**Background**

An earthquake engineering laboratory tests furnished rooms and full-height building parts. Real floors move differently above and below a storey. It needs a two-storey seismic shake table: a lower deck that moves in all six directions, and an upper deck that moves level in x, in y and about the vertical.

**Goals**

- Payload: 30 t on the lower deck, 5 t on the upper.
- Travel from mid-position, one axis at a time: ±450 mm level and ±3° about the vertical on each deck; ±120 mm vertically and ±3° in roll and pitch on the lower.
- Speed: 2 m/s level, 0.5 m/s vertical.
- Lower deck fully loaded, mass centre 1 m above its face: 1.5 g in x, 0.6 g in y, 0.7 g vertically, one at a time.
- Upper deck fully loaded: 2 g in x or y, while it pushes 150 kN into a specimen tied to both decks, the lower deck at rest.
- Mounting face at least 4.2 m square. Between the decks, 3.3 m of height for specimens 2 m square.
- Crew decks at both x ends.

**Constraints**

- One machine, in a dry hall.
- Pit 15.5 m (x) by 6.5 m and 2.6 m deep, its floor ready for anchors; the lower face lies level with the pit's rim. Front and rear stay open for loading.
- Specimens bolt to M24 threads on a 200 mm grid.
- The pump room gives oil at 210 bar, with 280 bar peaks. The control cabinet gives 24 V and commands.
- The crane lifts 15 t.
- If power or oil fails, the loaded deck must come to rest safely. Hydraulics follow ISO 4413.
- This is a premium product: performance comes before cost, but special parts need a reason.
- The maker is a heavy engineering firm with cutting, sawing, bending, welding, turning, milling, grinding and painting, and suppliers of castings, forgings, extrusions, heat treatment, plating, electronics and hydraulic components.

**Design reasoning**

**What has to be moved**

The lower deck comes out at 13.3 t in steel. With 30 t on it and its share of columns and actuators, 46 t moves level. The uprights also carry the laden upper deck: about 52 t, or 510 kN.

At 1.5 g the level drive needs 46 × 14.7 = 677 kN. The specimen's mass centre lies 1.33 m above the drive's line, so it also tips the deck with 30 × 14.7 × 1.33 = 587 kN m. The upper deck moves about 8 t. At 2 g that is 157 kN, and the tied specimen makes it 307 kN.

**Four V-set actuators leave the front open**

Two actuators in x and two in y would be simplest. With the cylinders chosen below, that gives 511 kN in x, or 1.1 g, and it puts reaction piers at the front or rear. Four level actuators in V pairs, 25° off x, all work in both directions and need piers only at the x ends:

- x: 4 × 256 × cos 25° = 927 kN
- y: 4 × 256 × sin 25° = 432 kN

Four uprights stand 1,600 mm from each centre line. The deck has eight actuators for six motions, so the controller must balance their forces.

The upper deck could hang from a portal with its own vertical actuators. It needs no vertical drive of its own, so four pin-ended columns carry it from the lower deck. Four more V-set actuators, at 31°, drive it from two towers.

**Cylinders sized by force and flow**

The lower cylinders have a 153 mm bore and an 88.9 mm rod at both ends, so push equals pull: 12,180 mm² × 21 MPa = 256 kN, and 341 kN at 280 bar. At 2 m/s in x the rod runs at 1.81 m/s and takes 1,320 L/min. A 1,500 L/min three-stage servo valve covers that and serves all twelve actuators.

The upper cylinders are single-ended, with a 127.5 mm bore and a 76.2 mm rod. They fit ±520 mm into 3,440 mm between pins; the double-ended layout would need about 3,600 mm. The price is unequal force: 172 kN pulling and 268 kN pushing. I rate them by the pull.

Rods run on four hydrostatic pads in each aluminium 7075 head, so friction stays low. Barrels are honed steel tube, in stock sizes of 152.4 and 127 mm inside, hence the odd bores. Rods are hollow 42CrMo4, ground and chromed, and one in each cylinder houses the stroke sensor. Tapered collars on the pistons throttle the oil near each end of stroke.

**Uprights that reach up into the deck**

An upright is 2,115 mm between pins. Below a 600 mm deck it would need 38 + 150 + 2,115 + 150 + 600 = 3,053 mm, and the pit has 2,600. So the upper pins sit inside the deck, reached through 680 mm windows in its bottom skin.

The deck is a welded S355 box, 4,800 mm square: a 31.75 mm top, slotted 12.7 mm ribs and a 12.7 mm bottom. Ribs lie at 400, 1,200 and 2,000 mm from the middle. The M24 threads start at 100 mm and repeat every 200, so none meets a rib.

**An upper deck light enough for its drive**

The upper deck is an open grid of 101.6 × 228.6 mm aluminium 6061 boxes, plated at the corners. Its aluminium weighs about 1.5 t. The same sections in steel would weigh 4.4 t and add 57 kN at 2 g. The demand would be 364 kN, and at the end of y travel the actuators give 348 kN.

The columns are 203 mm steel boxes, 3,470 mm between pins. With the decks at opposite ends of travel, 900 mm apart, they lean 15°; the swivels allow 16° across their pins. In x the swivels go further, so stopper arms on the column heads catch the deck.

**One family of swivels**

Every actuator and column end has a bought PTFE-lined spherical bearing, on a 60 mm pin below and a 50 mm pin above. The worst pin is an upper one pushing at 280 bar: 357 kN over two sections of 1,963 mm² is 91 MPa in shear. It also bends across the clevis gap, with roughly 600 MPa, so its fatigue life is to be tested. In this size 42CrMo4 yields near 650 MPa, so all pins are of 30CrNiMo8, which yields near 900. Two 25 mm dowels under each actuator clevis take the sideways force, so the bolts carry only clamping and pull.

**Towers and piers**

Two upper actuators push a tower with 2 × 268 × cos 31° = 460 kN, 3.49 m above its feet. Over legs 1.546 m apart that lifts each of two feet with 519 kN, or 130 kN on each M24 bolt. Legs are 254 mm box with X bracing. The piers are welded plate, anchored to the pit floor, and take the level actuators directly. With all four actuators pushing, a pier tips with 460 × 6.43 + 464 × 2.27 = 4,011 kN m about the floor; whether anchors and floor bear that has still to be worked out.

**Making one machine**

Nothing repeats often enough to pay for tooling. Plates are cut, sections sawn and welded, round parts turned, pipes bent. Clevis dowel holes are reamed at erection through both plates, so the welded frames need no close hole positions.

**Oil, cables and a safe stop**

Each corner has two 42 L accumulators for flow peaks, each with a shut-off and relief block. Hoses hang in free loops before each actuator. A junction box at each corner holds the valve drivers; sensor leads plug into the valves.

A stop opens the dump valves, and a capacitor on each board keeps the drivers alive while the valves close. The deck then sinks as the bearing pads bleed oil. It lands on two beams, each on a pair of posts, after 200 mm, before the uprights reach their 210 mm stroke. That holds for a level deck: rolled 3°, it would need 200 + 600 × sin 3° = 231 mm from the low pair, which meets its end stops first. Those must be checked for the load.

**Putting it up**

Piers, towers and posts come first, then the lower actuators. The lower deck goes down as one 13.3 t lift. Columns stand on it in temporary props, and the upper deck is lowered onto them. The props come off once the upper actuators hold it. Unpinned upper actuators lie on rests clamped to the towers. Valves and filters unscrew in place. Hoses are swaged to the fixed pipework, so a new one has to be swaged on there.

**Check against the brief**

- Payload: met in force; the uprights give 1,023 kN for 510 kN.
- Travel: met one axis at a time, with at most 412 of 500 mm from the level actuators, 393 of 520 from the upper ones and 120 of 210 from the uprights. Full x and y together would need 604 mm from a ±500 mm level actuator, so the controller bars such poses.
- Speed: to be tested. The valves have the flow, but oil passes the 32 mm ports at 27 m/s. The pressure lost there must be worked out first, and the buyer asked what flow the pump room gives.
- Lower acceleration: met in static force. At the ends of travel the leaning uprights and columns push outward with 118 kN, which leaves 1.8 g in x and 0.68 g in y. Vertically 0.96 g remains. Tipping takes about 600 of 780 kN m.
- Upper deck: to be checked once its threaded strips are weighed. Without them the static force suffices, 348 kN against 317 with the columns leaning. The 150 kN push tips the lower deck with 624 kN m, so it cannot be combined with hard shaking below.
- Space: met with the decks in line. The face is 4.8 m square, the height 3.7 m, and 2.25 m stays free between stopper arms. That leaves about 0.13 m on each side of a 2 m specimen. If it is full height and not tied to the upper deck, the leaning columns would hit it in a diagonal drift, so the controller then bars that; in x or y alone their arms pass at least 0.13 m clear.
- Specimen threads: met on the lower deck, missed on the upper. That one has no threads on top, so specimens must be clamped round its beams. Strips with M24 threads at 200 mm must be fixed across them, on top and also underneath, where tied specimens meet the deck. At 1.4 t they would take nearly all of the spare 348 − 317 = 31 kN. Their section, their fixing and their way past the corner plates and column heads have still to be worked out.
- Open front and rear: met, with 5.7 m free between the crew decks. Pit: met, since the piers span 13.92 of 15.5 m and the lower deck sweeps 4.8 + 0.9 = 5.7 of 6.5 m. Crane: met, with 13.3 of 15 t.
- Crew decks: missed as yet. The floors are there, but guard rails and steps are still to be designed. A fall to the pit's floor would be 870 + 2,600 = 3,470 mm, so guard rails 1,100 mm high must stand round each deck, with knee rails and toe boards, and leave an opening at one end. From there the pit's rim lies 3,250 − 2,430 = 820 mm away, so the steps must bridge open pit; their span, footing and own rails have still to be worked out.
- Safe rest: missed as yet, since nothing stops the decks from drifting sideways. Within its travel the lower deck, if level, does land on firm support. On bare posts it would not: after a diagonal shift of about 400 mm each way, two posts would face open windows, and after 450 mm in y the deck's centre would lie 50 mm outside the posts' axes. In a planned stop the controller centres the deck first; a power cut leaves no time for that. So a 2 m beam along y lies on each pair of posts. It bridges the windows and keeps the centre 1,000 − 450 = 550 mm inside its ends, clear of the leaning uprights. At worst one beam carries 510 × 1,650 / 2,400 = 351 kN. Half of that lands 450 mm outside a post and bends the 203 mm box with about 150 MPa. The upper deck drifts sideways as its own bearing pads bleed, until its actuators or columns reach their stops; that is to be tested. Spring-applied locks on three of the four level rods, and on three of the four upper ones, must stop both decks' drift; they lengthen the actuators. The fourth stays free, since four locked rods would each have to stretch 200² / (2 × 3,500) = 5.7 mm as the decks sink. The longer level actuators also need their front pins set further out in y, since their rear pins lie only 387 mm apart on each pier, with bases 340 mm wide.
- ISO 4413: to be assessed. Cost: not costed.

Other weak spots:

- By estimate the cushions stop a laden lower deck only from 1 m/s, so the controller holds it below that near the ends. A stuck valve could still drive it in at 2 m/s, so outside buffers in x and y must take 46 × 2² / 2 = 92 kJ, plus the drive's push over their stroke. Their stroke and footing have still to be worked out, and whether the pit's walls can bear those in y is to be checked.
- Oil springiness puts the loaded deck's resonance near 11 Hz in x and 5 Hz in y, which the control must damp.
- At 280 bar the load cells pass their 300 kN rating, though not their 450 kN safe overload. Cells rated for at least the upper actuators' 357 kN must replace them.

The model below still lacks the upper deck's threaded strips, the crew decks' guard rails and steps, the rod locks with their longer actuators and moved pins, the stronger load cells, and the outside buffers. I hold its release for all of them.

design.py (build123d, millimetres) builds the pieces and their assembly, and ends with product, the parts list, where each made piece names the folder of its shop programs. Its other words: bodies: what moves as one, the first standing still; joins: how the copies of a body hold; joints: a tree, each at 0 in the pose drawn; loops: pins that close a linkage; cables: drawn only; order: each copy with the way it comes from, and how far; show: about six seconds of the product at work; stands: false if it is held, hung or bolted down; mounted: what a wall, door or bench holds; slings: cloth or cord fast to two bodies; carries: the load of its use; yearly: how many are made in a year; spec: the ratings, loads, sizes and flows of such a product; drives: what moves each axis; tools: tool points with their payload; tolerances: datums, sizes and fits that matter, by piece. Part 1 of 4:

FILE: design.py
"""Nine-axis, two-storey seismic shake table: a six-axis steel table, four pin-ended columns and a three-axis aluminium platform."""
import math
from collections import defaultdict, namedtuple

from build123d import *


HERE, X, Y, Z = Vector(0, 0, 0), Vector(1, 0, 0), Vector(0, 1, 0), Vector(0, 0, 1)
ON_BASE = (Align.CENTER, Align.CENTER, Align.MIN)
SIDES = (-1, 1)
CORNERS = {"front right": (1, -1), "rear right": (1, 1), "rear left": (-1, 1), "front left": (-1, -1)}


def sin(angle):
    return math.sin(math.radians(angle))


def cos(angle):
    return math.cos(math.radians(angle))


def tan(angle):
    return math.tan(math.radians(angle))


# Stock: plate by its rounded thickness, hollow sections, tubes and pipes
T6, T10, T13, T19, T25, T32, T38, T51, T76 = 6.35, 9.53, 12.7, 19.05, 25.4, 31.75, 38.1, 50.8, 76.2
BoxTube = namedtuple("BoxTube", "w h wall r")
Tube = namedtuple("Tube", "d wall")
Drilling = namedtuple("Drilling", "at along d depth tap tap_depth pitch countersink ream", defaults=(0, 0, 0, 0, 0))
COARSE = {3: 0.5, 4: 0.7, 5: 0.8, 6: 1, 10: 1.5, 12: 1.75, 16: 2, 20: 2.5, 24: 3}
CLEAR = {3: 3.2, 4: 4.5, 6: 6.6, 10: 11, 12: 13.5, 16: 17.5, 20: 22, 24: 26, 30: 33}
VENT = 8  # lets the air out of a tube that is welded shut
RUN_PLAY, SEAT_PLAY, ROUGH_PLAY = 0.1, 0.2, 1  # oil films and pilots; machined seats; cut, raw or welded faces

# Levels: the floor is the pit's. Every other height is over the table's face.
DECK = 2600  # depth of the pit
STOREY = 3700

# Swivels: a wide-angle spherical plain bearing in an eye, on a pin in a clevis
Swivel = namedtuple("Swivel", "name pin ball neck race race_w clip clip_groove eye_r eye_t eye_l eye_foot gap lug_r lug_t lug_foot base_t height stud")
HEAVY = Swivel("Heavy", 60, 92, 67, 105, 40, 4, 109, 76, T76, 150, 120, 124, 68, T38, 150, T38, 150, 55)  # takes a GE 60 FW-2RS
LIGHT = Swivel("Light", 50, 80, 57, 90, 36, 3, 93.5, 70, T51, 120, 96, 88, 55, T25, 140, T25, 115, 45)  # takes a GE 50 FW-2RS
ROD_THREAD, ROD_PITCH = 36, 2  # joins eyes, load cells, rods and pistons
TILT, SWING = 16, 45
PIN_PLAY, PIN_HEAD, PIN_CLIP, PIN_GROOVE, PIN_RELIEF, CENTRE_HOLE, PIN_LOCK = 0.02, 10, 2, 3, 0.5, 4, (10, 25)
RACE_SHOULDER, CLIP_PLAY, LEAD_IN = 8, 0.15, 1
DOWEL_D, DOWEL_HOLE, DOWEL_L = 25, 24.97, 50  # two take the shear under each actuator's clevis
HEAVY_BASE, HEAVY_BOLTS = (340, 340), (260, 260)
FOOT_BASE, FOOT_BOLTS = (300, 300), (200, 200)
HEAD_BASE, HEAD_BOLTS = (380, 380), (300, 200)
LIGHT_BASE, LIGHT_BOLTS = (300, 228), (230, 160)

# Lower table: a welded box of egg-crate ribs
TABLE, TABLE_DEPTH, GRID = 4800, 600, 200
DECK_PLATE = (TABLE / 2, TABLE / 4)
RIB_LINES, RIB_HOLE = (400, 1200, 2000), 300
CELL = RIB_LINES[1] - RIB_LINES[0]
RIB_H, RIB_L = TABLE_DEPTH - T32 - T13, TABLE / 2 - T19
RIM_L = (TABLE - T19) / 2
WINDOW, TABLE_PAD = 680, (640, 440)

# Lower actuators: double-ended, with tie rods
BORE, ROD = 153, 88.9
WORKING_BAR, PEAK_BAR, LEVEL_SPEED, UPRIGHT_SPEED = 210, 280, 2000, 500
BARREL, TAIL_TUBE, ROD_TUBE = Tube(190.5, 19.05), Tube(152.4, 12.7), Tube(ROD, 28.575)
LEVEL_STROKE, UPRIGHT_STROKE, SPARE_STROKE = 500, 210, 5
HEAD_W, HEAD_L, HEAD_TOP, SPIGOT, REGISTER = 241.3, 175, 120, 25, 5
CHAMBER, CHAMBER_END = 112, 55
PISTON_L, PISTON_GROOVES = 100, (-34, -18, 18, 34)
COLLAR_L, COLLAR_PLAY = {LEVEL_STROKE: 60, UPRIGHT_STROKE: 30}, (0.2, 0.4)  # a cushion collar's play in its chamber, at its root and at its tip
PISTON_PLAY, BALANCE_GROOVE = 0.4, (4, 2)
NECK_D, NECK_L, NECK_RING, NECK_RING_Z, NECK_GROOVE = 43.5, 16, 38, 5, 4.7
NECK_DRILL, NECK_PLAY = 43, 0.04
SPANNER_HOLE, SPANNER_DEPTH, SPANNER_BACK = 12, 10, 11
SEAL_DEPTH, SEAL_L, SEAL_SQUEEZE, GALLERY_DEPTH, GALLERY_L = 6, 10, 0.75, 4.5, 12
HEAD_SEAL, HEAD_PADS, HEAD_RING = 153, 80, -16
PAD_L, PAD_DEPTH, PAD_CUTTER, JET_THREAD, JET_L, JET_SUNK, JET_BORE = 40, 5, 63, 5, 6, 1, 0.4
RING_CORD, RING_DEPTH, RING_GROOVE, BACK_UP = 5, 4, 6.6, 1.5
BARREL_LEAD = 2  # leads the seals into a bore; countersunk, since no barrel fits the lathe
CAP_D, CAP_L, CAP_SPIGOT, SENSOR_THREAD, SENSOR_L, SENSOR_POCKET, LEAD_TURN = 279.4, 90, 10, 48, 35, 70, 23
SENSOR_NULL, SENSOR_SPARE, BREATHER = 50, 130, 11
TIE, TIE_DEPTH, TIE_WASHER, CELL_D, CELL_L, ROD_SHOW = 78, 36, 4, 130, 70, 15
LEVEL_Z, LEVEL_Y, LEVEL_ANGLE = -330, 1700, 25
UPRIGHT = RIB_LINES[1] + CELL / 2
SOLE, ANCHOR = 600, 30  # the anchors belong to the building, and only their holes are drawn
POST_TUBE, POST_AT, POST_GAP, POST_BASE, PARKING_L = BoxTube(203.2, 203.2, 12.7, 25.4), (1200, 400), 200, 400, 2000

# Manifold and port block, measured from the cylinder's port
PORT, PORT_Z, DRAIN, DRAIN_X, DRAIN_Y, DRAIN_Z = 32, 35, 14.5, 28, 25, 105
BLOCK_H, BLOCK_W, BLOCK_SCREW_X, BLOCK_SCREW_Z, BLOCK_SINK = 114, 120.65, 46, (-15, 75), 17
MANIFOLD_W, MANIFOLD_FRONT, MANIFOLD_BACK = 241.3, 125, 175
GALLERY_X, GALLERY_Y, FEED_Y, VALVE_Z, HOSE_PORT_Z = 78, 55, 75, 35, -105
VALVE, VALVE_SCREWS = (230, 100, 140), (200, 100)
PORT_THREAD, PORT_PITCH, PORT_STUD, DRAIN_THREAD, FINE_PITCH, DRAIN_STUD = 36, 2, 20, 18, 1.5, 12
PORT_RING, PORT_CORD, PORT_RECESS = 40, 3.5, 2.7
FEED_PIPE, LEAK_PIPE = Tube(47.625, 7.938), Tube(19.05, 2.3)
FILTER_H, ELBOW_H, ELBOW_OUT, DRAIN_ELBOW = 170, 70, 70, (26, 50)

# Upper actuators: single-ended, with a welded barrel
UP_BORE, UP_ROD, UP_STROKE, UP_LENGTH, UP_Y, UP_ANGLE = 127.5, 76.2, 520, 3440, 2100, 31
UP_BARREL, UP_ROD_TUBE, NOSE_TUBE = Tube(152.4, 12.7), Tube(UP_ROD, 25.4), Tube(228.6, 47.625)
UP_TAIL_D, UP_TAIL_L, UP_HEAD_L, UP_TOP = 177.8, 420, 400, 97
UP_THREAD, UP_PITCH, UP_SPIGOT, UP_TAIL_ROOM, UP_SOCKET, UP_PORT = 130, 3, 45, 170, 15, 55
NOSE_L, NOSE_SOCKET, NOSE_PORT, NOSE_FLAT = 400, 180, 140, 180
GLAND_D, GLAND_IN, GLAND_OUT, GLAND_FLANGE, GLAND_CIRCLE, GLAND_SCREWS = 134, 118, 60, 35, 88, 6
GLAND_SEAL, GLAND_PADS, GLAND_RINGS = -45, 60, (12, 95)
UP_PISTON_L, UP_COLLAR_L, UP_CELL_D, UP_CELL_L = 80, 105, 100, 60
UP_CUSHION_L, THROAT_D, THROAT_GALLERY, UP_COLLAR_PLAY, SPEAR_BORE, SPEAR_PLAY = 70, 96, (108, 36), (0.2, 0.5), 77, (0.35, 0.5)
TAPES, TAPE_W, TAPE_GROOVE, UP_PILOT_D, CELL_SEAT = (18, 62), 15, (15.2, 2.5), 152, 2
STOP_SLEEVE, SLEEVE_NECK, SLEEVE_LAND = Tube(133.35, 28.575), 101.6, 80
PROBE_D, PROBE_HOLE, PROBE_THREAD, PROBE_HEAD, MAGNET_L, SPEAR_HOLE = 10, 18, 18, 80, 12, (25, 185)
STEADIES = (1480, 1980)

# Columns, their heads and their props
COLUMN_X, COLUMN_Y = 1800, 1600
COLUMN, SLEEVE = BoxTube(203.2, 203.2, 12.7, 25.4), BoxTube(241.3, 241.3, 17.462, 34.9)
COLUMN_HEEL, COLUMN_TIP = Vector(COLUMN_X, COLUMN_Y, LIGHT.height), Vector(COLUMN_X, COLUMN_Y, STOREY - LIGHT.height)
COLUMN_FOOT, COLUMN_EYE_FOOT = LIGHT.height + LIGHT.eye_l + T25, 150
SLEEVE_L, SLEEVE_TOP, COLUMN_TOP = 760, STOREY - COLUMN_FOOT, 3400
SLEEVE_SHIFT = SLEEVE.h / 2 - SLEEVE.wall - COLUMN.h / 2
HEAD_SCREWS = [(x, 2800 + 62 * row) for x in (-55, 55) for row in range(9)]
STOPPER, STOPPER_OUT, STOPPER_Z, STOPPER_SHORT, STOPPER_LONG = Tube(152.4, 6.35), 380, 3450, 290, 400
CHEEK_GAP, CHEEK_R, CHEEK_TOE, CHEEK_Z = 130, 92, 35, (2690, 3400)
PROP_ANGLE, PROP_Z, PROP_REACH, PROP_SIDE, PROP_AWAY = 152.4, (880, 1160), 590, 40, 800
PROP_BOLTS = (60, 140, 220)

# Upper platform: an open grid of aluminium box beams, plated at the corners
BEAM = BoxTube(101.6, 228.6, 6.35, 0)
BAY_X, BAY_Y, PLATFORM_Y = 1080, 675, 2750
BEAM_Z = STOREY + T19 + BEAM.h / 2
EAR_X = 2 * BAY_X + 1.5 * BEAM.w
CORNER_X, CORNER_Y = BAY_X - BEAM.w / 2, 2 * BAY_Y - BEAM.w / 2
PLATFORM_X = EAR_X + T38
BACKING = (380, 300)

# Reaction towers
LEG, BRACE = BoxTube(254, 254, 12.7, 25.4), BoxTube(203.2, 203.2, 9.525, 19.05)
TOWER_IN, TOWER_W = 4890, 1800
TOWER_OUT, TOWER_Y = TOWER_IN + TOWER_W, TOWER_W / 2
LEG_IN, LEG_OUT, LEG_Y = TOWER_IN + LEG.w / 2, TOWER_OUT - LEG.w / 2, TOWER_Y - LEG.w / 2
PANEL_W, PANEL_H, BRACE_ANGLE = TOWER_W - 2 * LEG.w, 1130, 34
FOOT_PLATE, FOOT_HOLES, SPLICE, SPLICE_Z = 500, (360, 400), 310, 810
X_CENTRES = (1415, 1415 + PANEL_H)
GIRT_Z, INNER_TOP, TOWER_TOP = 3242, 3450, 3984
LEG_CHEEK, REACTION_PLATE = (305, 190), (1400, 320)
UP_TIP = Vector(PLATFORM_X + LIGHT.height, UP_Y, BEAM_Z)
UP_HEEL = UP_TIP + Vector(cos(UP_ANGLE), -sin(UP_ANGLE), 0) * UP_LENGTH
HEAD_FACE = UP_HEEL.X + LIGHT.height + T32
HEAD_BEAM_L = TOWER_OUT - HEAD_FACE - 2 * LEG.w

# Rests, on which the upper actuators lie while they are unpinned
REST, KNEE = BoxTube(177.8, 177.8, 9.525, 19.05), BoxTube(88.9, 88.9, 6.35, 12.7)
REST_Z, REST_TIP, REST_BAR, KNEE_Z = (1110, 3520), 3830, (600, 1330), 2560
REST_FACE = TOWER_IN - T25 - REST.w
CLAMP_Z, CLAMP_PLATE, CLAMP_BOLTS = (1220, 2545), (336, 170), (282, 55)
SADDLE, SADDLE_Y = (260, 80), 1180

# Pipework on each tower face
MAIN, THIN, MAIN_R, THIN_R = Tube(60.325, 7.938), Tube(33.7, 4.5), 150, 85
PIPE_Y, BOTTLE_Y = 1020, 1200
RED_X, BLUE_X, DRAIN_PIPE_X = 5980, 5880, 5710
PIPE_ENDS = {"red": (5560, 3740), "blue": (5490, 3600), "drain": (5410, 3490)}
BOTTLE_X, BOTTLE_D, BOTTLE_L, SAFETY_L = (6280, 6530), 219, 1630, 170
BANK_X, BANK, BANK_Z, BANK_OUTLET, BANK_VALVE, BANK_STUB, BANK_BORE = (6190, 6640), (152.4, 127), 1985, 6590, 6350, 6520, 42
DUMP_TUBE, DUMP_R, DUMP_PORT, DUMP_DEPTH, DUMP_JOG = Tube(15.875, 2), 35, (45, 42), 118, 90
RAIL_X, RAIL_Z, LOW_RAIL_X, LOW_RAIL_Z, COMB_X, COMB_Z = (5560, 6120, TOWER_OUT), (3270, 2680), (5640, 5960), 1480, 5605, (3430, 3820)
CAP_DEPTH, SLIT, CAP_EDGE, BAND = 50, 2, 22, 12
SERVICE, SERVICE_X, SERVICE_Y, SERVICE_Z = (330, 304.8, 127), (6145, 5505), 1110, 515
SERVICE_PORTS = {"red": (-85, BOTTLE_Y - SERVICE_Y), "blue": (95, PIPE_Y - SERVICE_Y), "drain": (-15, PIPE_Y - SERVICE_Y)}
RISER_Y, NIPPLE_L, SERVICE_STAND, SERVICE_CAP = 1510, 85, (-100, -60), (63.5, 20)

# Reaction piers
PIER_X, PIER_Y, PIER_LEDGE = (4740, 6840), 1200, 120
PIER_L, PIER_H = PIER_X[1] - PIER_X[0], DECK - 2 * T32
GIRDER, GIRDER_PAD = BoxTube(508, 304.8, 15.875, 31.75), (440, 520)
FOOT_Z = GIRDER.h + T38

# Side decks and skirts
DECK_BEAM, DECK_LEG, DECK_TIE = BoxTube(152.4, 254, 6.35, 12.7), BoxTube(152.4, 152.4, 6.35, 12.7), BoxTube(76.2, 152.4, 6.35, 12.7)
SIDE_Z, SIDE_X, SIDE_Y = 870, (2850, 4520), 2430
SIDE_LEGS_X, SIDE_LEG_Y, SIDE_ANGLE, SIDE_RAIL_Z = (3036, 3470, 4426), 2330, 38, -190
SIDE_DIAGONAL = (SIDE_LEGS_X[2] - SIDE_LEGS_X[1] - DECK_LEG.w / 2) / cos(SIDE_ANGLE)
SIDE_OUTER_Y = SIDE_LEG_Y - SIDE_DIAGONAL * sin(SIDE_ANGLE) - DECK_LEG.w / 2
SIDE_UNDER = SIDE_Z - T6
SKIRT_T, SKIRT_W, SKIRT_R, SKIRT_SAG, STRIP_W, STRIP_X = 1, 1400, 40, 150, 70, 2300
SKIRT_BOLTS = (-400, 400)

# Junction boxes, stop buttons and hoses
JBOX, JBOX_WALL, JBOX_LID, JBOX_AT, JBOX_BOSS, JBOX_EARS, JBOX_SCREWS = (200, 150, 60), 4, 6, (5000, -950), 12, 224, (184, 134)
BOARD, BOARD_HOLES, GLAND_X, GLAND_Z, GLAND_THREAD = (150, 96, 1.6), (140, 86), (-75, -45, -15, 15, 45, 75), 36, 16
TERMINAL_X, TERMINAL_Y = (-53, -28.5, -4, 26, 49, 59), -48
STOP_BOX, STOP_EARS, STOP_AT = (68, 68, 53), 88, (5220, -950)
HOSE_D, DRAIN_HOSE_D, CABLE_D, LEAD_D, HOSE_Y = 46, 20, 8, 5, 1350
HOSE_R = 250  # compact spiral hose DN 32 bends to 210


def barrel_length(stroke):
    return 2 * (stroke + SPARE_STROKE + SPIGOT) + PISTON_L


def rod_length(stroke):
    return barrel_length(stroke) / 2 + HEAD_L + stroke + ROD_SHOW - PISTON_L / 2 - COLLAR_L[stroke]


def tail_length(stroke):
    return 2 * stroke + ROD_SHOW + SPARE_STROKE + SENSOR_NULL + CAP_SPIGOT + REGISTER


def tie_length(stroke):
    return 4 * stroke + 660


def pin_distance(stroke):
    return 2 * HEAVY.eye_l + CAP_L + tail_length(stroke) - REGISTER + 2 * HEAD_L + barrel_length(stroke) + stroke + ROD_SHOW + CELL_L


LEVEL_TIP = Vector(TABLE / 2 + T38 + HEAVY.height, LEVEL_Y, LEVEL_Z)
LEVEL_HEEL = LEVEL_TIP + Vector(cos(LEVEL_ANGLE), -sin(LEVEL_ANGLE), 0) * pin_distance(LEVEL_STROKE)
WALL_FACE = LEVEL_HEEL.X + HEAVY.height
UPRIGHT_HEEL = Vector(UPRIGHT, UPRIGHT, T38 + HEAVY.height - DECK)
UPRIGHT_TIP = UPRIGHT_HEEL + Z * pin_distance(UPRIGHT_STROKE)
POST_L = DECK - TABLE_DEPTH - POST_GAP - POST_TUBE.h - 2 * T25

# Stations along an upper actuator, from its rear pin
UP_HEAD_FACE = LIGHT.eye_l + UP_TAIL_L + UP_HEAD_L
UP_ROD_END = UP_LENGTH - LIGHT.eye_l - UP_CELL_L
NOSE_FACE = UP_ROD_END - UP_STROKE - ROD_SHOW - GLAND_OUT
UP_ROD_START = NOSE_FACE - GLAND_IN - SPARE_STROKE - UP_STROKE
UP_BARREL_L = NOSE_FACE - NOSE_L + NOSE_SOCKET - UP_HEAD_FACE + UP_SOCKET
UP_FEED_L = NOSE_FACE - NOSE_PORT - PORT_Z - (UP_HEAD_FACE - UP_PORT + MANIFOLD_FRONT)
UP_PISTON_END = UP_PISTON_L + UP_COLLAR_L
STOP_SLEEVE_L = UP_ROD_START - UP_PISTON_END - UP_STROKE - SPARE_STROKE - UP_HEAD_FACE + UP_SOCKET
UP_PROBE_L = 1950


def feed_length(stroke):
    return barrel_length(stroke) + PORT_Z - MANIFOLD_FRONT


# ---------------------------------------------------------------- features that many pieces have


def grid(pitch, centre=(0, 0)):
    """Four bolts round a centre."""
    return [(centre[0] + i * pitch[0] / 2, centre[1] + j * pitch[1] / 2) for i in SIDES for j in SIDES]


def dowels(pitch, centre=(0, 0)):
    """The holes of two dowels between four bolts, reamed tight through both plates together."""
    return DOWEL_HOLE, [(centre[0] + side * pitch[0] / 2, centre[1]) for side in SIDES]


def tapped(at, along, size, depth, pitch=0, drilled=0):
    """A thread, with its core drilled three pitches further."""
    lead = pitch or COARSE[size]
    return Drilling(at, along, round(size - lead, 1), drilled or depth + 3 * lead, size, depth, pitch)


def drill(holes):
    """Takes drilled and tapped holes out of the part being built. A drill ends in its point."""
    for hole in holes:
        mouth = Plane(hole.at, z_dir=hole.along)
        with Locations(mouth):
            Cylinder(hole.d / 2, hole.depth, align=ON_BASE, mode=Mode.SUBTRACT)
            if hole.tap:
                Cylinder(hole.tap / 2, hole.tap_depth, align=ON_BASE, mode=Mode.SUBTRACT)
            if hole.countersink:
                Cone(hole.countersink / 2, hole.d / 2, (hole.countersink - hole.d) / 2, align=ON_BASE, mode=Mode.SUBTRACT)
        with Locations(mouth.offset(hole.depth)):
            Cone(hole.d / 2, 0, 0.3 * hole.d, align=ON_BASE, mode=Mode.SUBTRACT)


def plate(thickness, outline, holes=(), edge_holes=()):
    """A flat piece about its middle plane. outline: (width, height) or corners; holes: (diameter, centres)."""
    with BuildPart() as part:
        with BuildSketch():
            if isinstance(outline, tuple):
                Rectangle(*outline)
            else:
                Polygon(*outline, align=None)
            for d, centres in holes:
                with Locations(*centres):
                    Circle(d / 2, mode=Mode.SUBTRACT)
        extrude(amount=thickness / 2, both=True)
        drill(edge_holes)
    return part.part


def vent(stock, length):
    """One small hole in the middle of a tube's +x wall."""
    return [Drilling((stock[0] / 2, 0, length / 2), (-1, 0, 0), VENT, stock.wall + 2)]


def sawn(stock, length, mitres=(0, 0), holes=()):
    """A length of hollow section or tube along z."""
    over = stock[0] if any(mitres) else 0
    with BuildPart() as part:
        with BuildSketch(Plane.XY.offset(-over)):
            if isinstance(stock, Tube):
                Circle(stock.d / 2)
                Circle(stock.d / 2 - stock.wall, mode=Mode.SUBTRACT)
            elif stock.r:
                RectangleRounded(stock.w, stock.h, stock.r)
                RectangleRounded(stock.w - 2 * stock.wall, stock.h - 2 * stock.wall, stock.r - stock.wall, mode=Mode.SUBTRACT)
            else:
                Rectangle(stock.w, stock.h)
                Rectangle(stock.w - 2 * stock.wall, stock.h - 2 * stock.wall, mode=Mode.SUBTRACT)
        extrude(amount=length + 2 * over)
        if over:
            split(bisect_by=Plane((0, 0, 0), z_dir=(-tan(mitres[0]), 0, 1)), keep=Keep.TOP)
            split(bisect_by=Plane((0, 0, length), z_dir=(-tan(mitres[1]), 0, 1)), keep=Keep.BOTTOM)
        drill(holes)
    return part.part


def half_section(corners):
    """The sketch that a round piece is revolved from: (radius, z) corners."""
    with BuildSketch(Plane.XZ, mode=Mode.PRIVATE) as sketch:
        Polygon(*corners, align=None)
    return sketch.sketch


def turned(corners, holes=()):
    with BuildPart() as part:
        revolve(half_section(corners), Axis.Z)
        drill(holes)
    return part.part


def groove(r, floor, z, width):
    """The corners of a groove, for a profile that runs toward +z."""
    return [(r, z), (floor, z), (floor, z + width), (r, z + width)]


def stud(size, pitch, shoulder, length):
    """The corners of a threaded stud from its shoulder to its tip; a negative length points to -z."""
    way, r, relief = math.copysign(1, length), size / 2, size / 2 - 0.75 * pitch
    return [(relief, shoulder), (relief, shoulder + 2 * pitch * way), (r, shoulder + 3 * pitch * way), (r, shoulder + length - pitch * way), (r - pitch, shoulder + length)]


def bent(stock, radius, points, holes=()):
    with BuildPart() as part:
        with BuildLine() as path:
            FilletPolyline(*points, radius=radius)
        with BuildSketch(Plane(points[0], z_dir=Vector(points[1]) - Vector(points[0]))):
            Circle(stock.d / 2)
            Circle(stock.d / 2 - stock.wall, mode=Mode.SUBTRACT)
        sweep(path=path.line)
        drill(holes)
    return part.part


def rounded_outline(radius, left, right):
    """A circle about the origin, and its tangents down to two corners."""
    with BuildSketch(mode=Mode.PRIVATE) as sketch:
        Circle(radius)
        Polygon(left, right, tangent_point(radius, right, 1), (0, 0), tangent_point(radius, left, -1), align=None)
    return sketch.sketch


def tangent_point(radius, corner, side):
    angle = math.atan2(corner[1], corner[0]) + side * math.acos(radius / math.hypot(*corner))
    return radius * math.cos(angle), radius * math.sin(angle)


# ---------------------------------------------------------------- swivels


def eye_outline(size, foot):
    return rounded_outline(size.eye_r, (-foot / 2, -size.eye_l), (foot / 2, -size.eye_l))


def eye_bore(size):
    """From the shoulder's side: the seat of the outer ring, and the groove of its circlip."""
    r, ring, face = size.race / 2, size.race_w / 2, size.eye_t / 2
    return [(r - RACE_SHOULDER / 2, -face), (r - RACE_SHOULDER / 2, -ring), (r, -ring), *groove(r, size.clip_groove / 2, ring, size.clip + CLIP_PLAY), (r, face - LEAD_IN), (r + LEAD_IN, face)]


def eye_thread(size):
    return [tapped((0, -size.eye_l, 0), (0, 1, 0), ROD_THREAD, size.stud + 2 * ROD_PITCH, ROD_PITCH)]


def eye(size, foot, holes):
    with BuildPart() as part:
        extrude(eye_outline(size, foot), size.eye_t / 2, both=True)
        revolve(half_section([(0, -size.eye_t / 2), *eye_bore(size), (0, size.eye_t / 2)]), Axis.Z, mode=Mode.SUBTRACT)
        drill(holes)
    return part.part


def make_heavy_eye():
    return eye(HEAVY, HEAVY.eye_foot, eye_thread(HEAVY))


def make_light_eye():
    return eye(LIGHT, LIGHT.eye_foot, eye_thread(LIGHT))


def make_column_eye():
    return eye(LIGHT, COLUMN_EYE_FOOT, [])


def lug_outline(size):
    return rounded_outline(size.lug_r, (-size.lug_foot / 2, size.base_t - size.height), (size.lug_foot / 2, size.base_t - size.height))


def lug_thread(size):
    """For the set screw that locks the pin"""
    return [tapped((0, size.lug_r, 0), (0, -1, 0), PIN_LOCK[0], size.lug_r - size.pin / 2 + 4)]


def lug(size):
    with BuildPart() as part:
        extrude(lug_outline(size), size.lug_t / 2, both=True)
        Cylinder(size.pin / 2, size.lug_t, mode=Mode.SUBTRACT)
        drill(lug_thread(size))
    return part.part


def make_heavy_lug():
    return lug(HEAVY)


def make_light_lug():
    return lug(LIGHT)


def pin_grip(size):
    return size.gap + 2 * size.lug_t + ROUGH_PLAY


def pin_outline(size):
    """Hardened and ground, with a relief for the wheel under its head."""
    r, end = (size.pin - PIN_PLAY) / 2, pin_grip(size) + 10
    head = size.pin / 2 + 6.5
    return [(head - LEAD_IN, -PIN_HEAD), (head, LEAD_IN - PIN_HEAD), (head, 0), *groove(r, r - PIN_RELIEF, 0, PIN_CLIP)[1:], *groove(r, (size.pin - PIN_GROOVE) / 2, pin_grip(size), PIN_CLIP + CLIP_PLAY), (r, end - 2), (r - LEAD_IN, end)]


def pin(size):
    corners = pin_outline(size)
    return turned([(0, -PIN_HEAD), *corners, (CENTRE_HOLE * tan(30), corners[-1][1]), (0, corners[-1][1] - CENTRE_HOLE)])


def make_heavy_pin():
    return pin(HEAVY)


def make_light_pin():
    return pin(LIGHT)


def make_heavy_clevis_base():
    return plate(HEAVY.base_t, HEAVY_BASE, [(CLEAR[24], grid(HEAVY_BOLTS)), dowels(HEAVY_BOLTS)])


def make_light_clevis_base():
    return plate(LIGHT.base_t, LIGHT_BASE, [(CLEAR[20], grid(LIGHT_BOLTS)), dowels(LIGHT_BOLTS)])


def make_column_foot_plate():
    return plate(LIGHT.base_t, FOOT_BASE, [(CLEAR[24], grid(FOOT_BOLTS))])


def make_column_top_plate():
    return plate(LIGHT.base_t, HEAD_BASE, [(CLEAR[24], grid(HEAD_BOLTS))])


# ---------------------------------------------------------------- lower table


def make_deck_plate():
    """Specimen face: threads on a grid"""
    with BuildPart() as part:
        with BuildSketch():
            Rectangle(*DECK_PLATE)
            with GridLocations(GRID, GRID, round(DECK_PLATE[0] / GRID), round(DECK_PLATE[1] / GRID)):
                Circle(24 / 2, mode=Mode.SUBTRACT)
        extrude(amount=T32 / 2, both=True)
    return part.part


def make_table_rib():
    """Half a rib. The ribs of one way slot into those of the other; the play lies so that a cell can open for its seat."""
    with BuildPart() as part:
        with BuildSketch():
            Rectangle(RIB_L, RIB_H, align=(Align.MIN, Align.CENTER))
            with Locations(*[(line + math.copysign(ROUGH_PLAY / 2, line - UPRIGHT), -ROUGH_PLAY) for line in RIB_LINES]):
                Rectangle(T13 + ROUGH_PLAY, RIB_H, align=(Align.CENTER, Align.MIN), mode=Mode.SUBTRACT)
            with Locations((CELL, 0)):
                Circle(RIB_HOLE / 2, mode=Mode.SUBTRACT)
        extrude(amount=T13 / 2, both=True)
    return part.part


def make_table_rim():
    return plate(T19, (RIM_L, RIB_H))


def make_table_skin():
    """The welder and the upright actuators go in through the windows."""
    with BuildPart() as part:
        with BuildSketch():
            Rectangle(*DECK_PLATE)
            with Locations(*[(side * CELL / 2, CELL - DECK_PLATE[1] / 2) for side in SIDES]):
                RectangleRounded(WINDOW, WINDOW, 60, mode=Mode.SUBTRACT)
        extrude(amount=T13 / 2, both=True)
    return part.part


def make_table_seat():
    with BuildPart() as part:
        with BuildSketch() as flat:
            Rectangle(CELL - T13 - SEAT_PLAY, CELL - T13 - SEAT_PLAY)
            chamfer(flat.vertices(), 30)
            with Locations(*grid(HEAVY_BOLTS)):
                Circle(24 / 2, mode=Mode.SUBTRACT)
            with Locations(*dowels(HEAVY_BOLTS)[1]):
                Circle(DOWEL_HOLE / 2, mode=Mode.SUBTRACT)
        extrude(amount=T38 / 2, both=True)
    return part.part


def make_table_pad():
    return plate(T38, TABLE_PAD, [(24, grid(HEAVY_BOLTS)), dowels(HEAVY_BOLTS)])


def make_sole_plate():
    return plate(T38, (SOLE, SOLE), [(24, grid(HEAVY_BOLTS)), dowels(HEAVY_BOLTS), (CLEAR[ANCHOR], grid((SOLE - 120, SOLE - 120)))])


def make_parking_post():
    return sawn(POST_TUBE, POST_L, holes=vent(POST_TUBE, POST_L))


def make_parking_pad():
    """Closes a post, under its beam."""
    return end_plate(POST_TUBE, T25)


def make_parking_beam():
    """The table settles on two of these when the oil is off. They bridge the windows in its skin."""
    return sawn(POST_TUBE, PARKING_L)


def make_floor_plate():
    return plate(T25, (POST_BASE, POST_BASE), [(CLEAR[ANCHOR], grid((POST_BASE - 100, POST_BASE - 100)))])


# ---------------------------------------------------------------- lower actuators


def barrel(stroke):
    """Stock tube, honed to the bore."""
    r, outside, end = BORE / 2, BARREL.d / 2, barrel_length(stroke)
    return turned([(r, BARREL_LEAD), (r + BARREL_LEAD, 0), (outside, 0), (outside, end), (r + BARREL_LEAD, end), (r, end - BARREL_LEAD)])


def make_level_barrel():
    return barrel(LEVEL_STROKE)


def make_upright_barrel():
    return barrel(UPRIGHT_STROKE)


def rod_drillings(size, length):
    """A thread at each end, and at z = 0 the seat of the piston's neck."""
    threads = [tapped((0, 0, z), (0, 0, way), ROD_THREAD, size.stud + 2 * ROD_PITCH, ROD_PITCH) for z, way in ((NECK_L, 1), (length, -1))]
    return [Drilling((0, 0, 0), (0, 0, 1), NECK_DRILL, NECK_L + 1, countersink=NECK_D + 2 * LEAD_IN), *threads]


def spanner_holes(stock, length):
    """Four, for the pin spanner that holds a rod while its studs are torqued. They never reach the seal"""
    return [Drilling(tuple(out * stock.d / 2 + Z * (length - SPANNER_BACK)), tuple(-out), SPANNER_HOLE, SPANNER_DEPTH) for out in (X, Y, -X, -Y)]


def rod(stock, length, holes):
    """Hollow, ground and hard chromed; the stroke sensor's probe runs in it. The neck's seat is ground true to the outside."""
    r = (stock.d - RUN_PLAY) / 2
    with BuildPart() as part:
        Cylinder(r, length, align=ON_BASE)
        Cylinder(stock.d / 2 - stock.wall, length, align=ON_BASE, mode=Mode.SUBTRACT)
        drill([*holes, *spanner_holes(stock, length)])
        Cylinder(NECK_D / 2, NECK_L + 1, align=ON_BASE, mode=Mode.SUBTRACT)
    return part.part


def make_level_rod():
    return rod(ROD_TUBE, rod_length(LEVEL_STROKE), rod_drillings(HEAVY, rod_length(LEVEL_STROKE)))


def make_upright_rod():
    return rod(ROD_TUBE, rod_length(UPRIGHT_STROKE), rod_drillings(HEAVY, rod_length(UPRIGHT_STROKE)))


def breathers(stroke):
    """The air that the rear rod drives out leaves by three holes, too small for a finger."""
    return [Drilling((TAIL_TUBE.d / 2, 0, tail_length(stroke) * k / 4), (-1, 0, 0), BREATHER, TAIL_TUBE.wall + 2) for k in (1, 2, 3)]


def make_level_tail_tube():
    return sawn(TAIL_TUBE, tail_length(LEVEL_STROKE), holes=breathers(LEVEL_STROKE))


def make_upright_tail_tube():
    return sawn(TAIL_TUBE, tail_length(UPRIGHT_STROKE), holes=breathers(UPRIGHT_STROKE))


def rod_stud(size, shoulder):
    """A piston's stud. Its neck centres the rod, and carries the O-ring that keeps the oil out of the thread."""
    r, end = (NECK_D - NECK_PLAY) / 2, shoulder + NECK_L
    return [(r, shoulder), *groove(r, NECK_RING / 2, shoulder + NECK_RING_Z, NECK_GROOVE), (r, end - LEAD_IN), (r - LEAD_IN, end), *stud(ROD_THREAD, ROD_PITCH, end, size.stud)]


def cushion(chamber, plays, root, tip):
    """The corners of a tapered collar, from its root to its tip. It throttles the oil at the stroke's end, harder as it goes in."""
    wide, narrow = [(chamber - play) / 2 for play in plays]
    return [(wide, root), (narrow, tip - math.copysign(2, tip - root)), (narrow - LEAD_IN, tip)]


def piston_end(stroke):
    """From the piston's rim outward. The controller limits a laden table's speed near the stroke's end to what the cushion can brake."""
    r, face, shoulder = (BORE - PISTON_PLAY) / 2, PISTON_L / 2, PISTON_L / 2 + COLLAR_L[stroke]
    return [(r, face - 2), (r - LEAD_IN, face), *cushion(CHAMBER, COLLAR_PLAY, face, shoulder), *rod_stud(HEAVY, shoulder)]


def piston_grooves(bore, size, places):
    """Shallow grooves, to even out the pressure or for guide tapes; the one low-friction seal lies between them."""
    r, (width, depth), middle = (bore - PISTON_PLAY) / 2, size, sum(places) / len(places)
    grooves = [groove(r, bore / 2 - depth, z - width / 2, width) for z in places] + [groove(r, bore / 2 - RING_DEPTH, middle - RING_GROOVE / 2, RING_GROOVE)]
    return [corner for corners in sorted(grooves, key=lambda corners: corners[0][1]) for corner in corners]


def piston(stroke):
    end = piston_end(stroke)
    tip = end[-1][1]
    return turned([(0, -tip), *[(r, -z) for r, z in reversed(end)], *piston_grooves(BORE, BALANCE_GROOVE, PISTON_GROOVES), *end, (0, tip)])


def make_piston():
    return piston(UPRIGHT_STROKE)


def make_level_piston():
    return piston(LEVEL_STROKE)


def pads(rod_d, start):
    """Four crescent pockets in a bore: the hydrostatic bearing that centres the rod."""
    with Locations((0, 0, start)):
        with PolarLocations(rod_d / 2 + PAD_DEPTH - PAD_CUTTER / 2, 4, 45):
            Cylinder(PAD_CUTTER / 2, PAD_L, align=ON_BASE, mode=Mode.SUBTRACT)


def jets(rod_d, face, pad):
    """The drillings that feed each pad from the pressure side, tapped for their jets."""
    r, way = rod_d / 2 + PAD_DEPTH + 1, (0, 0, math.copysign(1, pad - face))
    return [tapped((r * cos(a), r * sin(a), face), way, JET_THREAD, JET_SUNK + JET_L + 2, drilled=abs(pad - face) + 3) for a in (45, 135, 225, 315)]


def block_threads(top, port, outward):
    """The four threads that hold a manifold or a port block."""
    return [tapped((side * BLOCK_SCREW_X, top, port + outward * z), (0, -1, 0), 12, 27) for side in SIDES for z in BLOCK_SCREW_Z]


HEAD_JETS = jets(ROD, CHAMBER_END, HEAD_PADS)
HEAD_DRILLINGS = [
    Drilling((0, HEAD_TOP, PORT_Z), (0, -1, 0), PORT, 70),
    Drilling((0, HEAD_TOP, PORT_Z + DRAIN_Z), (0, -1, 0), 10, 74),
    *block_threads(HEAD_TOP, PORT_Z, 1),
    *[Drilling((x, y, 0), (0, 0, 1), CLEAR[24], HEAD_L + 2) for x, y in grid((2 * TIE, 2 * TIE))],
    *HEAD_JETS,
]


def make_bearing_head():
    """Front and rear head of a lower actuator: z = 0 is the barrel's shoulder."""
    spigot, r, register = (BORE - RUN_PLAY) / 2, ROD / 2, (TAIL_TUBE.d + ROUGH_PLAY) / 2
    with BuildPart() as part:
        Box(HEAD_W, HEAD_W, HEAD_L, align=ON_BASE)
        split(bisect_by=Plane((0, HEAD_TOP, 0), z_dir=Y), keep=Keep.BOTTOM)
        revolve(half_section([(0, -SPIGOT), (spigot - LEAD_IN, -SPIGOT), (spigot, 2 - SPIGOT), *groove(spigot, BORE / 2 - RING_DEPTH, HEAD_RING, RING_GROOVE + BACK_UP), (spigot, 0), (0, 0)]), Axis.Z)
        inside = [(0, -SPIGOT), (CHAMBER / 2, -SPIGOT), (CHAMBER / 2, CHAMBER_END), (r, CHAMBER_END)]
        inside += groove(r, r + GALLERY_DEPTH, PORT_Z + DRAIN_Z - GALLERY_L / 2, GALLERY_L) + groove(r, r + SEAL_DEPTH, HEAD_SEAL, SEAL_L)
        inside += [(r, HEAD_L - REGISTER - LEAD_IN), (r + LEAD_IN, HEAD_L - REGISTER), (register, HEAD_L - REGISTER), (register, HEAD_L), (0, HEAD_L)]
        revolve(half_section(inside), Axis.Z, mode=Mode.SUBTRACT)
        pads(ROD, HEAD_PADS)
        drill(HEAD_DRILLINGS)
    return part.part


CAP_TOP = CAP_L + CAP_SPIGOT
CAP_SPIGOT_D = TAIL_TUBE.d - 2 * TAIL_TUBE.wall - ROUGH_PLAY
CAP_CABLE_Z = CAP_TOP - SENSOR_L - LEAD_TURN
CAP_DRILLINGS = [tapped((0, CAP_D / 2, CAP_CABLE_Z), (0, -1, 0), GLAND_THREAD, 12, FINE_PITCH, CAP_D / 2 - 18), *[tapped((x, y, CAP_L), (0, 0, -1), 24, TIE_DEPTH + 6) for x, y in grid((2 * TIE, 2 * TIE))]]


def make_end_cap():
    """Closes the tail tube, holds the stroke sensor and takes the tie rods."""
    r, core, floor = CAP_D / 2, (SENSOR_THREAD - FINE_PITCH) / 2, CAP_TOP - SENSOR_POCKET
    outside = [*reversed(stud(ROD_THREAD, ROD_PITCH, 0, -HEAVY.stud)), (r - 4, 0), (r, 4), (r, CAP_L), (CAP_SPIGOT_D / 2, CAP_L), (CAP_SPIGOT_D / 2, CAP_TOP - LEAD_IN), (CAP_SPIGOT_D / 2 - LEAD_IN, CAP_TOP)]
    pocket = [(SENSOR_THREAD / 2, CAP_TOP), (SENSOR_THREAD / 2, CAP_TOP - SENSOR_L - 3), (core, CAP_TOP - SENSOR_L - 3), (core, floor), (0, floor)]
    return turned([(0, -HEAVY.stud), *outside, *pocket], CAP_DRILLINGS)


# ---------------------------------------------------------------- valve gear, alike on all twelve actuators


def block_seats(outward):
    """The centres (x, z) of the two O-rings under a block."""
    return [(0, 0), (DRAIN_X / 2, outward * DRAIN_Z)]


def block_screws(outward):
    return [(side * BLOCK_SCREW_X, outward * z) for side in SIDES for z in BLOCK_SCREW_Z]


def block_drillings(outward):
    return [Drilling((DRAIN_X, PORT_RECESS, outward * DRAIN_Z), (0, 1, 0), 10, DRAIN_Y - PORT_RECESS), *[Drilling((x, BLOCK_H - BLOCK_SINK, z), (0, -1, 0), CLEAR[12], BLOCK_H) for x, z in block_screws(outward)]]


PORT_BLOCK_DRILLINGS = [
    Drilling((0, PORT_RECESS, 0), (0, 1, 0), PORT, FEED_Y + 8),
    Drilling((0, FEED_Y, -PORT_Z), (0, 0, 1), PORT, PORT_Z),
    Drilling((DRAIN_X, DRAIN_Y, -PORT_Z), (0, 0, 1), DRAIN, PORT_Z + DRAIN_Z + 4),
    *block_drillings(1),
]
MANIFOLD_DRILLINGS = [
    Drilling((0, BLOCK_H, 0), (0, -1, 0), PORT, BLOCK_H),  # B: straight down into the rear head
    Drilling((0, BLOCK_H, 2 * VALVE_Z), (0, -1, 0), PORT, BLOCK_H - FEED_Y + 8),  # A: on through the feed pipe
    Drilling((0, FEED_Y, MANIFOLD_FRONT), (0, 0, -1), PORT, MANIFOLD_FRONT - 2 * VALVE_Z),
    *[Drilling((side * GALLERY_X, BLOCK_H, VALVE_Z), (0, -1, 0), PORT, BLOCK_H - GALLERY_Y + 4) for side in SIDES],  # P and T
    *[tapped((side * GALLERY_X, GALLERY_Y, -MANIFOLD_BACK), (0, 0, 1), PORT_THREAD, PORT_STUD + 4, PORT_PITCH, MANIFOLD_BACK + VALVE_Z) for side in SIDES],
    *[tapped((side * GALLERY_X, BLOCK_H, HOSE_PORT_Z), (0, -1, 0), PORT_THREAD, PORT_STUD + 4, PORT_PITCH, BLOCK_H - GALLERY_Y - 4) for side in SIDES],
    Drilling((DRAIN_X, DRAIN_Y, MANIFOLD_FRONT), (0, 0, -1), DRAIN, 142),
    tapped((DRAIN_X, DRAIN_Y, -MANIFOLD_BACK), (0, 0, 1), DRAIN_THREAD, DRAIN_STUD + 3, FINE_PITCH, 162),
    *[tapped((x, BLOCK_H, z), (0, -1, 0), 12, 24) for x, z in grid(VALVE_SCREWS, (0, VALVE_Z))],
    *block_drillings(-1),
]


def block(width, back, front, outward, drillings):
    with BuildPart() as part:
        with Locations((0, BLOCK_H / 2, (front - back) / 2)):
            Box(width, BLOCK_H, front + back)
        with Locations(*[Plane((x, 0, z), z_dir=Y) for x, z in block_seats(outward)]):
            Cylinder(PORT_RING / 2 + PORT_CORD, PORT_RECESS, align=ON_BASE, mode=Mode.SUBTRACT)
        with Locations(*[Plane((x, BLOCK_H, z), z_dir=-Y) for x, z in block_screws(outward)]):
            Cylinder(10, BLOCK_SINK, align=ON_BASE, mode=Mode.SUBTRACT)
        drill(drillings)
    return part.part


def make_manifold():
    """The valve brings its own port seals."""
    return block(MANIFOLD_W, MANIFOLD_BACK, MANIFOLD_FRONT, -1, MANIFOLD_DRILLINGS)


def make_port_block():
    return block(BLOCK_W, PORT_Z, HEAD_L - PORT_Z, 1, PORT_BLOCK_DRILLINGS)


def make_level_feed_pipe():
    return sawn(FEED_PIPE, feed_length(LEVEL_STROKE))


def make_upright_feed_pipe():
    return sawn(FEED_PIPE, feed_length(UPRIGHT_STROKE))


def make_upper_feed_pipe():
    return sawn(FEED_PIPE, UP_FEED_L)


def make_level_leak_pipe():
    return sawn(LEAK_PIPE, feed_length(LEVEL_STROKE))


def make_upright_leak_pipe():
    return sawn(LEAK_PIPE, feed_length(UPRIGHT_STROKE))


def make_upper_leak_pipe():
    return sawn(LEAK_PIPE, UP_FEED_L)


def make_pipe_steady():
    outline = [(-42, 50), (52, 50), (52, UP_TOP + BLOCK_H), (-42, UP_TOP + BLOCK_H)]
    seats = [(UP_BARREL, (0, 0)), (FEED_PIPE, (0, UP_TOP + FEED_Y + ROUGH_PLAY / 2)), (LEAK_PIPE, (DRAIN_X, UP_TOP + DRAIN_Y))]
    return plate(T13, outline, [(tube.d + ROUGH_PLAY, [centre]) for tube, centre in seats])


# ---------------------------------------------------------------- upper actuators


UP_PILOTS = (UP_SOCKET + 5, UP_BARREL_L - NOSE_SOCKET - 5)


def make_upper_barrel():
    """Its ends are ground true to the bore, for the sockets of head and nose."""
    r, pilot, (rear, front) = UP_BARREL.d / 2, UP_PILOT_D / 2, UP_PILOTS
    return turned([(UP_BORE / 2, 0), (pilot, 0), (pilot, rear), (r, rear), (r, front), (pilot, front), (pilot, UP_BARREL_L), (UP_BORE / 2 + BARREL_LEAD, UP_BARREL_L), (UP_BORE / 2, UP_BARREL_L - BARREL_LEAD)])


UP_CHAMBER, UP_CHAMBER_END = STOP_SLEEVE.d - 2 * STOP_SLEEVE.wall, UP_PORT + 25
STOP_SLEEVE_VENT = vent(Tube(SLEEVE_NECK, (SLEEVE_NECK - UP_CHAMBER) / 2), STOP_SLEEVE_L)


def make_stop_sleeve():
    """Welded on the rear head, with the barrel as its jig. Its land centres it there; the piston's spear enters its mouth, and the piston comes back against it"""
    r, end, land = (UP_BORE - RUN_PLAY) / 2, STOP_SLEEVE_L, STOP_SLEEVE_L - SLEEVE_LAND
    outside = [(SLEEVE_NECK / 2, 0), (SLEEVE_NECK / 2, land), (r, land), (r, end - 2), (r - LEAD_IN, end)]
    return turned([(UP_CHAMBER / 2, 0), *outside, (SPEAR_BORE / 2, end), (SPEAR_BORE / 2, land), (UP_CHAMBER / 2, land)], STOP_SLEEVE_VENT)


UP_ROD_L = UP_ROD_END - UP_ROD_START
UP_ROD_DRILLINGS = [*rod_drillings(LIGHT, UP_ROD_L), Drilling((0, 0, UP_ROD_L), (0, 0, -1), NECK_RING + 2 * PORT_CORD, CELL_SEAT)]


def make_upper_rod():
    """Oil stands in its bore, round the probe: an O-ring under the load cell shuts the front end."""
    return rod(UP_ROD_TUBE, UP_ROD_L, UP_ROD_DRILLINGS)


UP_PISTON_TIP = UP_PISTON_END + NECK_L + LIGHT.stud
UP_PISTON_DRILLINGS = [tapped((0, 0, -UP_CUSHION_L), (0, 0, 1), ROD_THREAD, MAGNET_L + 4, ROD_PITCH)]
SPEAR = cushion(SPEAR_BORE, SPEAR_PLAY, 0, -UP_CUSHION_L)
UP_COLLAR = [((THROAT_D - UP_COLLAR_PLAY[0]) / 2, UP_PISTON_L), *cushion(THROAT_D, UP_COLLAR_PLAY, UP_PISTON_END - UP_CUSHION_L, UP_PISTON_END)]


def make_upper_piston():
    """Its long collar is cushion and stop in the gland; its spear is the cushion in the stop sleeve."""
    r, wide, step = (UP_BORE - PISTON_PLAY) / 2, SPEAR_HOLE[0] / 2, SPEAR_HOLE[1] - UP_CUSHION_L
    outside = [*reversed(SPEAR), (r - LEAD_IN, 0), (r, 2), *piston_grooves(UP_BORE, TAPE_GROOVE, TAPES), (r, UP_PISTON_L - 2), (r - LEAD_IN, UP_PISTON_L), *UP_COLLAR]
    inside = [(PROBE_HOLE / 2, UP_PISTON_TIP), (PROBE_HOLE / 2, step), (wide, step), (wide, -UP_CUSHION_L)]
    return turned([*outside, *rod_stud(LIGHT, UP_PISTON_END), *inside], UP_PISTON_DRILLINGS)


UP_HEAD_DRILLINGS = [
    Drilling((0, UP_TOP, UP_PORT), (0, -1, 0), PORT, 67),
    *block_threads(UP_TOP, UP_PORT, 1),
    Drilling((0, 0, UP_CHAMBER_END), (0, 0, 1), 25, 215),
    tapped((0, 0, UP_HEAD_L + UP_SPIGOT), (0, 0, -1), PROBE_THREAD, 24, FINE_PITCH, 155),
]


def make_upper_rear_head():
    """Welded on the barrel: z = 0 is its front face."""
    r, socket = NOSE_TUBE.d / 2, (UP_PILOT_D + RUN_PLAY) / 2
    inside = [(0, UP_CHAMBER_END), (UP_CHAMBER / 2, UP_CHAMBER_END), (UP_CHAMBER / 2, UP_SOCKET), (socket, UP_SOCKET), (socket, 0)]
    outside = [(r - 10, 0), (r, 10), (r, UP_HEAD_L - 10), (r - 10, UP_HEAD_L), *stud(UP_THREAD, UP_PITCH, UP_HEAD_L, UP_SPIGOT), (0, UP_HEAD_L + UP_SPIGOT)]
    with BuildPart() as part:
        revolve(half_section(inside + outside), Axis.Z)
        split(bisect_by=Plane((0, UP_TOP, 0), z_dir=Y), keep=Keep.BOTTOM)
        drill(UP_HEAD_DRILLINGS)
    return part.part


UP_TAIL_CABLE_Z = UP_TAIL_L - UP_SPIGOT - PROBE_HEAD - LEAD_TURN
UP_TAIL_DRILLINGS = [tapped((0, UP_TAIL_D / 2, UP_TAIL_CABLE_Z), (0, -1, 0), GLAND_THREAD, 12, FINE_PITCH, 30)]


def make_upper_tail():
    """Guards the stroke sensor and carries the rear eye: z = 0 is the eye's seat."""
    r, core, floor, thread_end = UP_TAIL_D / 2, (UP_THREAD - UP_PITCH) / 2, UP_TAIL_L - UP_TAIL_ROOM, UP_TAIL_L - UP_SPIGOT - 2 * UP_PITCH
    outside = [*reversed(stud(ROD_THREAD, ROD_PITCH, 0, -LIGHT.stud)), (r - 28, 0), (r, 60), (r, UP_TAIL_L)]
    inside = [(UP_THREAD / 2, UP_TAIL_L), (UP_THREAD / 2, thread_end), (core, thread_end), (core, floor), (0, floor)]
    return turned([(0, -LIGHT.stud), *outside, *inside], UP_TAIL_DRILLINGS)


GLAND_CENTRES = [(GLAND_CIRCLE * cos(360 * k / GLAND_SCREWS), GLAND_CIRCLE * sin(360 * k / GLAND_SCREWS)) for k in range(GLAND_SCREWS)]
GLAND_END = GLAND_IN + UP_CUSHION_L
NOSE_SEAT = GLAND_END + 2
NOSE_DRILLINGS = [
    Drilling((0, UP_TOP, NOSE_PORT), (0, -1, 0), PORT, 36),
    Drilling((0, UP_TOP, NOSE_PORT - DRAIN_Z), (0, -1, 0), 10, 32),
    *block_threads(UP_TOP, NOSE_PORT, -1),
    *[tapped((x, y, 0), (0, 0, 1), 16, 29) for x, y in GLAND_CENTRES],
]


def make_nose():
    """Welded on the barrel, it holds the gland: z = 0 is its front face."""
    r, raw, seat, socket = NOSE_TUBE.d / 2, NOSE_TUBE.d / 2 - NOSE_TUBE.wall, GLAND_D / 2, (UP_PILOT_D + RUN_PLAY) / 2
    corners = [(seat + LEAD_IN, 0), (r, 0), (r, NOSE_L - 10), (r - 10, NOSE_L), (socket, NOSE_L), (socket, NOSE_L - NOSE_SOCKET), (raw, NOSE_L - NOSE_SOCKET), (raw, NOSE_SEAT), (seat, NOSE_SEAT), (seat, 3)]
    with BuildPart() as part:
        revolve(half_section(corners), Axis.Z)
        with Locations((0, UP_TOP, 0)):
            Box(2 * r, r, NOSE_FLAT, align=(Align.CENTER, Align.MIN, Align.MIN), mode=Mode.SUBTRACT)
        drill(NOSE_DRILLINGS)
    return part.part


GLAND_JETS = jets(UP_ROD, GLAND_IN, GLAND_PADS + PAD_L)
GLAND_GROOVES = [(GLAND_RINGS[0], RING_GROOVE), (GLAND_RINGS[1] - BACK_UP, RING_GROOVE + BACK_UP)]
THROAT_GROOVE = (NOSE_PORT - THROAT_GALLERY[1] / 2, THROAT_GALLERY[1])
GLAND_DRILLINGS = [
    Drilling((0, GLAND_D / 2, NOSE_PORT), (0, -1, 0), PORT, 18),
    Drilling((0, GLAND_D / 2, NOSE_PORT - DRAIN_Z), (0, -1, 0), 10, 26),
    *[Drilling((x, y, -GLAND_FLANGE), (0, 0, 1), CLEAR[16], GLAND_FLANGE + 1) for x, y in GLAND_CENTRES],
    *GLAND_JETS,
]
GLAND_FRONT = [(55, -GLAND_OUT), (70, -GLAND_FLANGE), (NOSE_TUBE.d / 2 - 12, -GLAND_FLANGE), (NOSE_TUBE.d / 2, 20 - GLAND_FLANGE)]

def make_gland():
    """The bearing head of an upper actuator, with the cushion's throat behind its port: z = 0 is its flange's seat."""
    r, seat = UP_ROD / 2, (GLAND_D - RUN_PLAY) / 2
    rings = [corner for span in GLAND_GROOVES for corner in groove(seat, GLAND_D / 2 - RING_DEPTH, *span)]
    outside = [*GLAND_FRONT, (NOSE_TUBE.d / 2, 0), (seat, 0), *rings, (seat, GLAND_END - 2), (seat - LEAD_IN, GLAND_END)]
    inside = [(r + LEAD_IN, -GLAND_OUT), (r, LEAD_IN - GLAND_OUT), *groove(r, r + SEAL_DEPTH, GLAND_SEAL, SEAL_L), *groove(r, r + GALLERY_DEPTH, NOSE_PORT - DRAIN_Z - GALLERY_L / 2, GALLERY_L), (r, GLAND_IN - LEAD_IN), (r + LEAD_IN, GLAND_IN)]
    inside += [(THROAT_D / 2, GLAND_IN), *groove(THROAT_D / 2, THROAT_GALLERY[0] / 2, *THROAT_GROOVE), (THROAT_D / 2, GLAND_END)]
    with BuildPart() as part:
        revolve(half_section(outside + inside[::-1]), Axis.Z)
        pads(UP_ROD, GLAND_PADS)
        drill(GLAND_DRILLINGS)
    return part.part


# ---------------------------------------------------------------- columns and props

COLUMN_L = COLUMN_TOP - COLUMN_FOOT
COLUMN_HOLES = [((x, COLUMN.h / 2, z - COLUMN_FOOT), (0, -1, 0)) for x, z in HEAD_SCREWS]
PROP_FACES = ((1, 0), (-1, 0), (0, -1))  # one column serves for a prop on either hand
COLUMN_HOLES += [((i * COLUMN.w / 2, j * COLUMN.h / 2, PROP_Z[0] + z - COLUMN_FOOT), (-i, -j, 0)) for i, j in PROP_FACES for z in PROP_BOLTS]
COLUMN_DRILLINGS = [tapped(at, along, 12, COLUMN.wall + 4, drilled=COLUMN.wall + 8) for at, along in COLUMN_HOLES]
SLEEVE_DRILLINGS = [Drilling((x, SLEEVE.h / 2, z - SLEEVE_TOP + SLEEVE_L), (0, -1, 0), CLEAR[12], SLEEVE.wall + 2) for x, z in HEAD_SCREWS]


def make_column():
    return sawn(COLUMN, COLUMN_L, holes=COLUMN_DRILLINGS)


def make_column_sleeve():
    return sawn(SLEEVE, SLEEVE_L, holes=SLEEVE_DRILLINGS)


def end_plate(stock, thickness, back=4):
    """Closes a hollow section, and stands back from its skin for the weld."""
    with BuildPart() as part:
        with BuildSketch():
            RectangleRounded(stock.w - 2 * back, stock.h - 2 * back, stock.r - back)
        extrude(amount=thickness / 2, both=True)
    return part.part


def make_column_end_plate():
    return end_plate(COLUMN, T25)


def make_sleeve_end_plate():
    return end_plate(SLEEVE, T25)


CHEEK_ROOT = SLEEVE.w / 2 - STOPPER_OUT
CHEEK_LOW, CHEEK_HIGH = (CHEEK_ROOT + CHEEK_TOE, CHEEK_Z[0] - STOPPER_Z), (CHEEK_ROOT, CHEEK_Z[1] - STOPPER_Z)
STOPPER_BACK_L = 640


def make_stopper_cheek():
    """About the stopper tube's axis."""
    with BuildPart() as part:
        with BuildSketch():
            Circle(CHEEK_R)
            Polygon((CHEEK_ROOT, CHEEK_LOW[1]), CHEEK_LOW, tangent_point(CHEEK_R, CHEEK_LOW, 1), (0, 0), tangent_point(CHEEK_R, CHEEK_HIGH, -1), CHEEK_HIGH, align=None)
            with Locations((0, ROUGH_PLAY)):
                Circle(STOPPER.d / 2 + ROUGH_PLAY, mode=Mode.SUBTRACT)
        extrude(amount=T10 / 2, both=True)
    return part.part


def make_stopper_back():
    return plate(T6, (STOPPER_BACK_L, CHEEK_GAP))


def make_stopper_tube():
    """Catches the platform if the columns lean too far in x; in y the swivels reach their end first."""
    return sawn(STOPPER, STOPPER_SHORT + STOPPER_LONG)


PROP_FACE, PROP_L = COLUMN.w / 2 + T13, PROP_Z[1] - PROP_Z[0]
PROP_DRILLINGS = [Drilling(at, along, CLEAR[12], T13 + 2) for z in PROP_BOLTS for at, along in (((PROP_FACE, 0, z), (0, 1, 0)), ((0, PROP_FACE, z), (1, 0, 0)))]
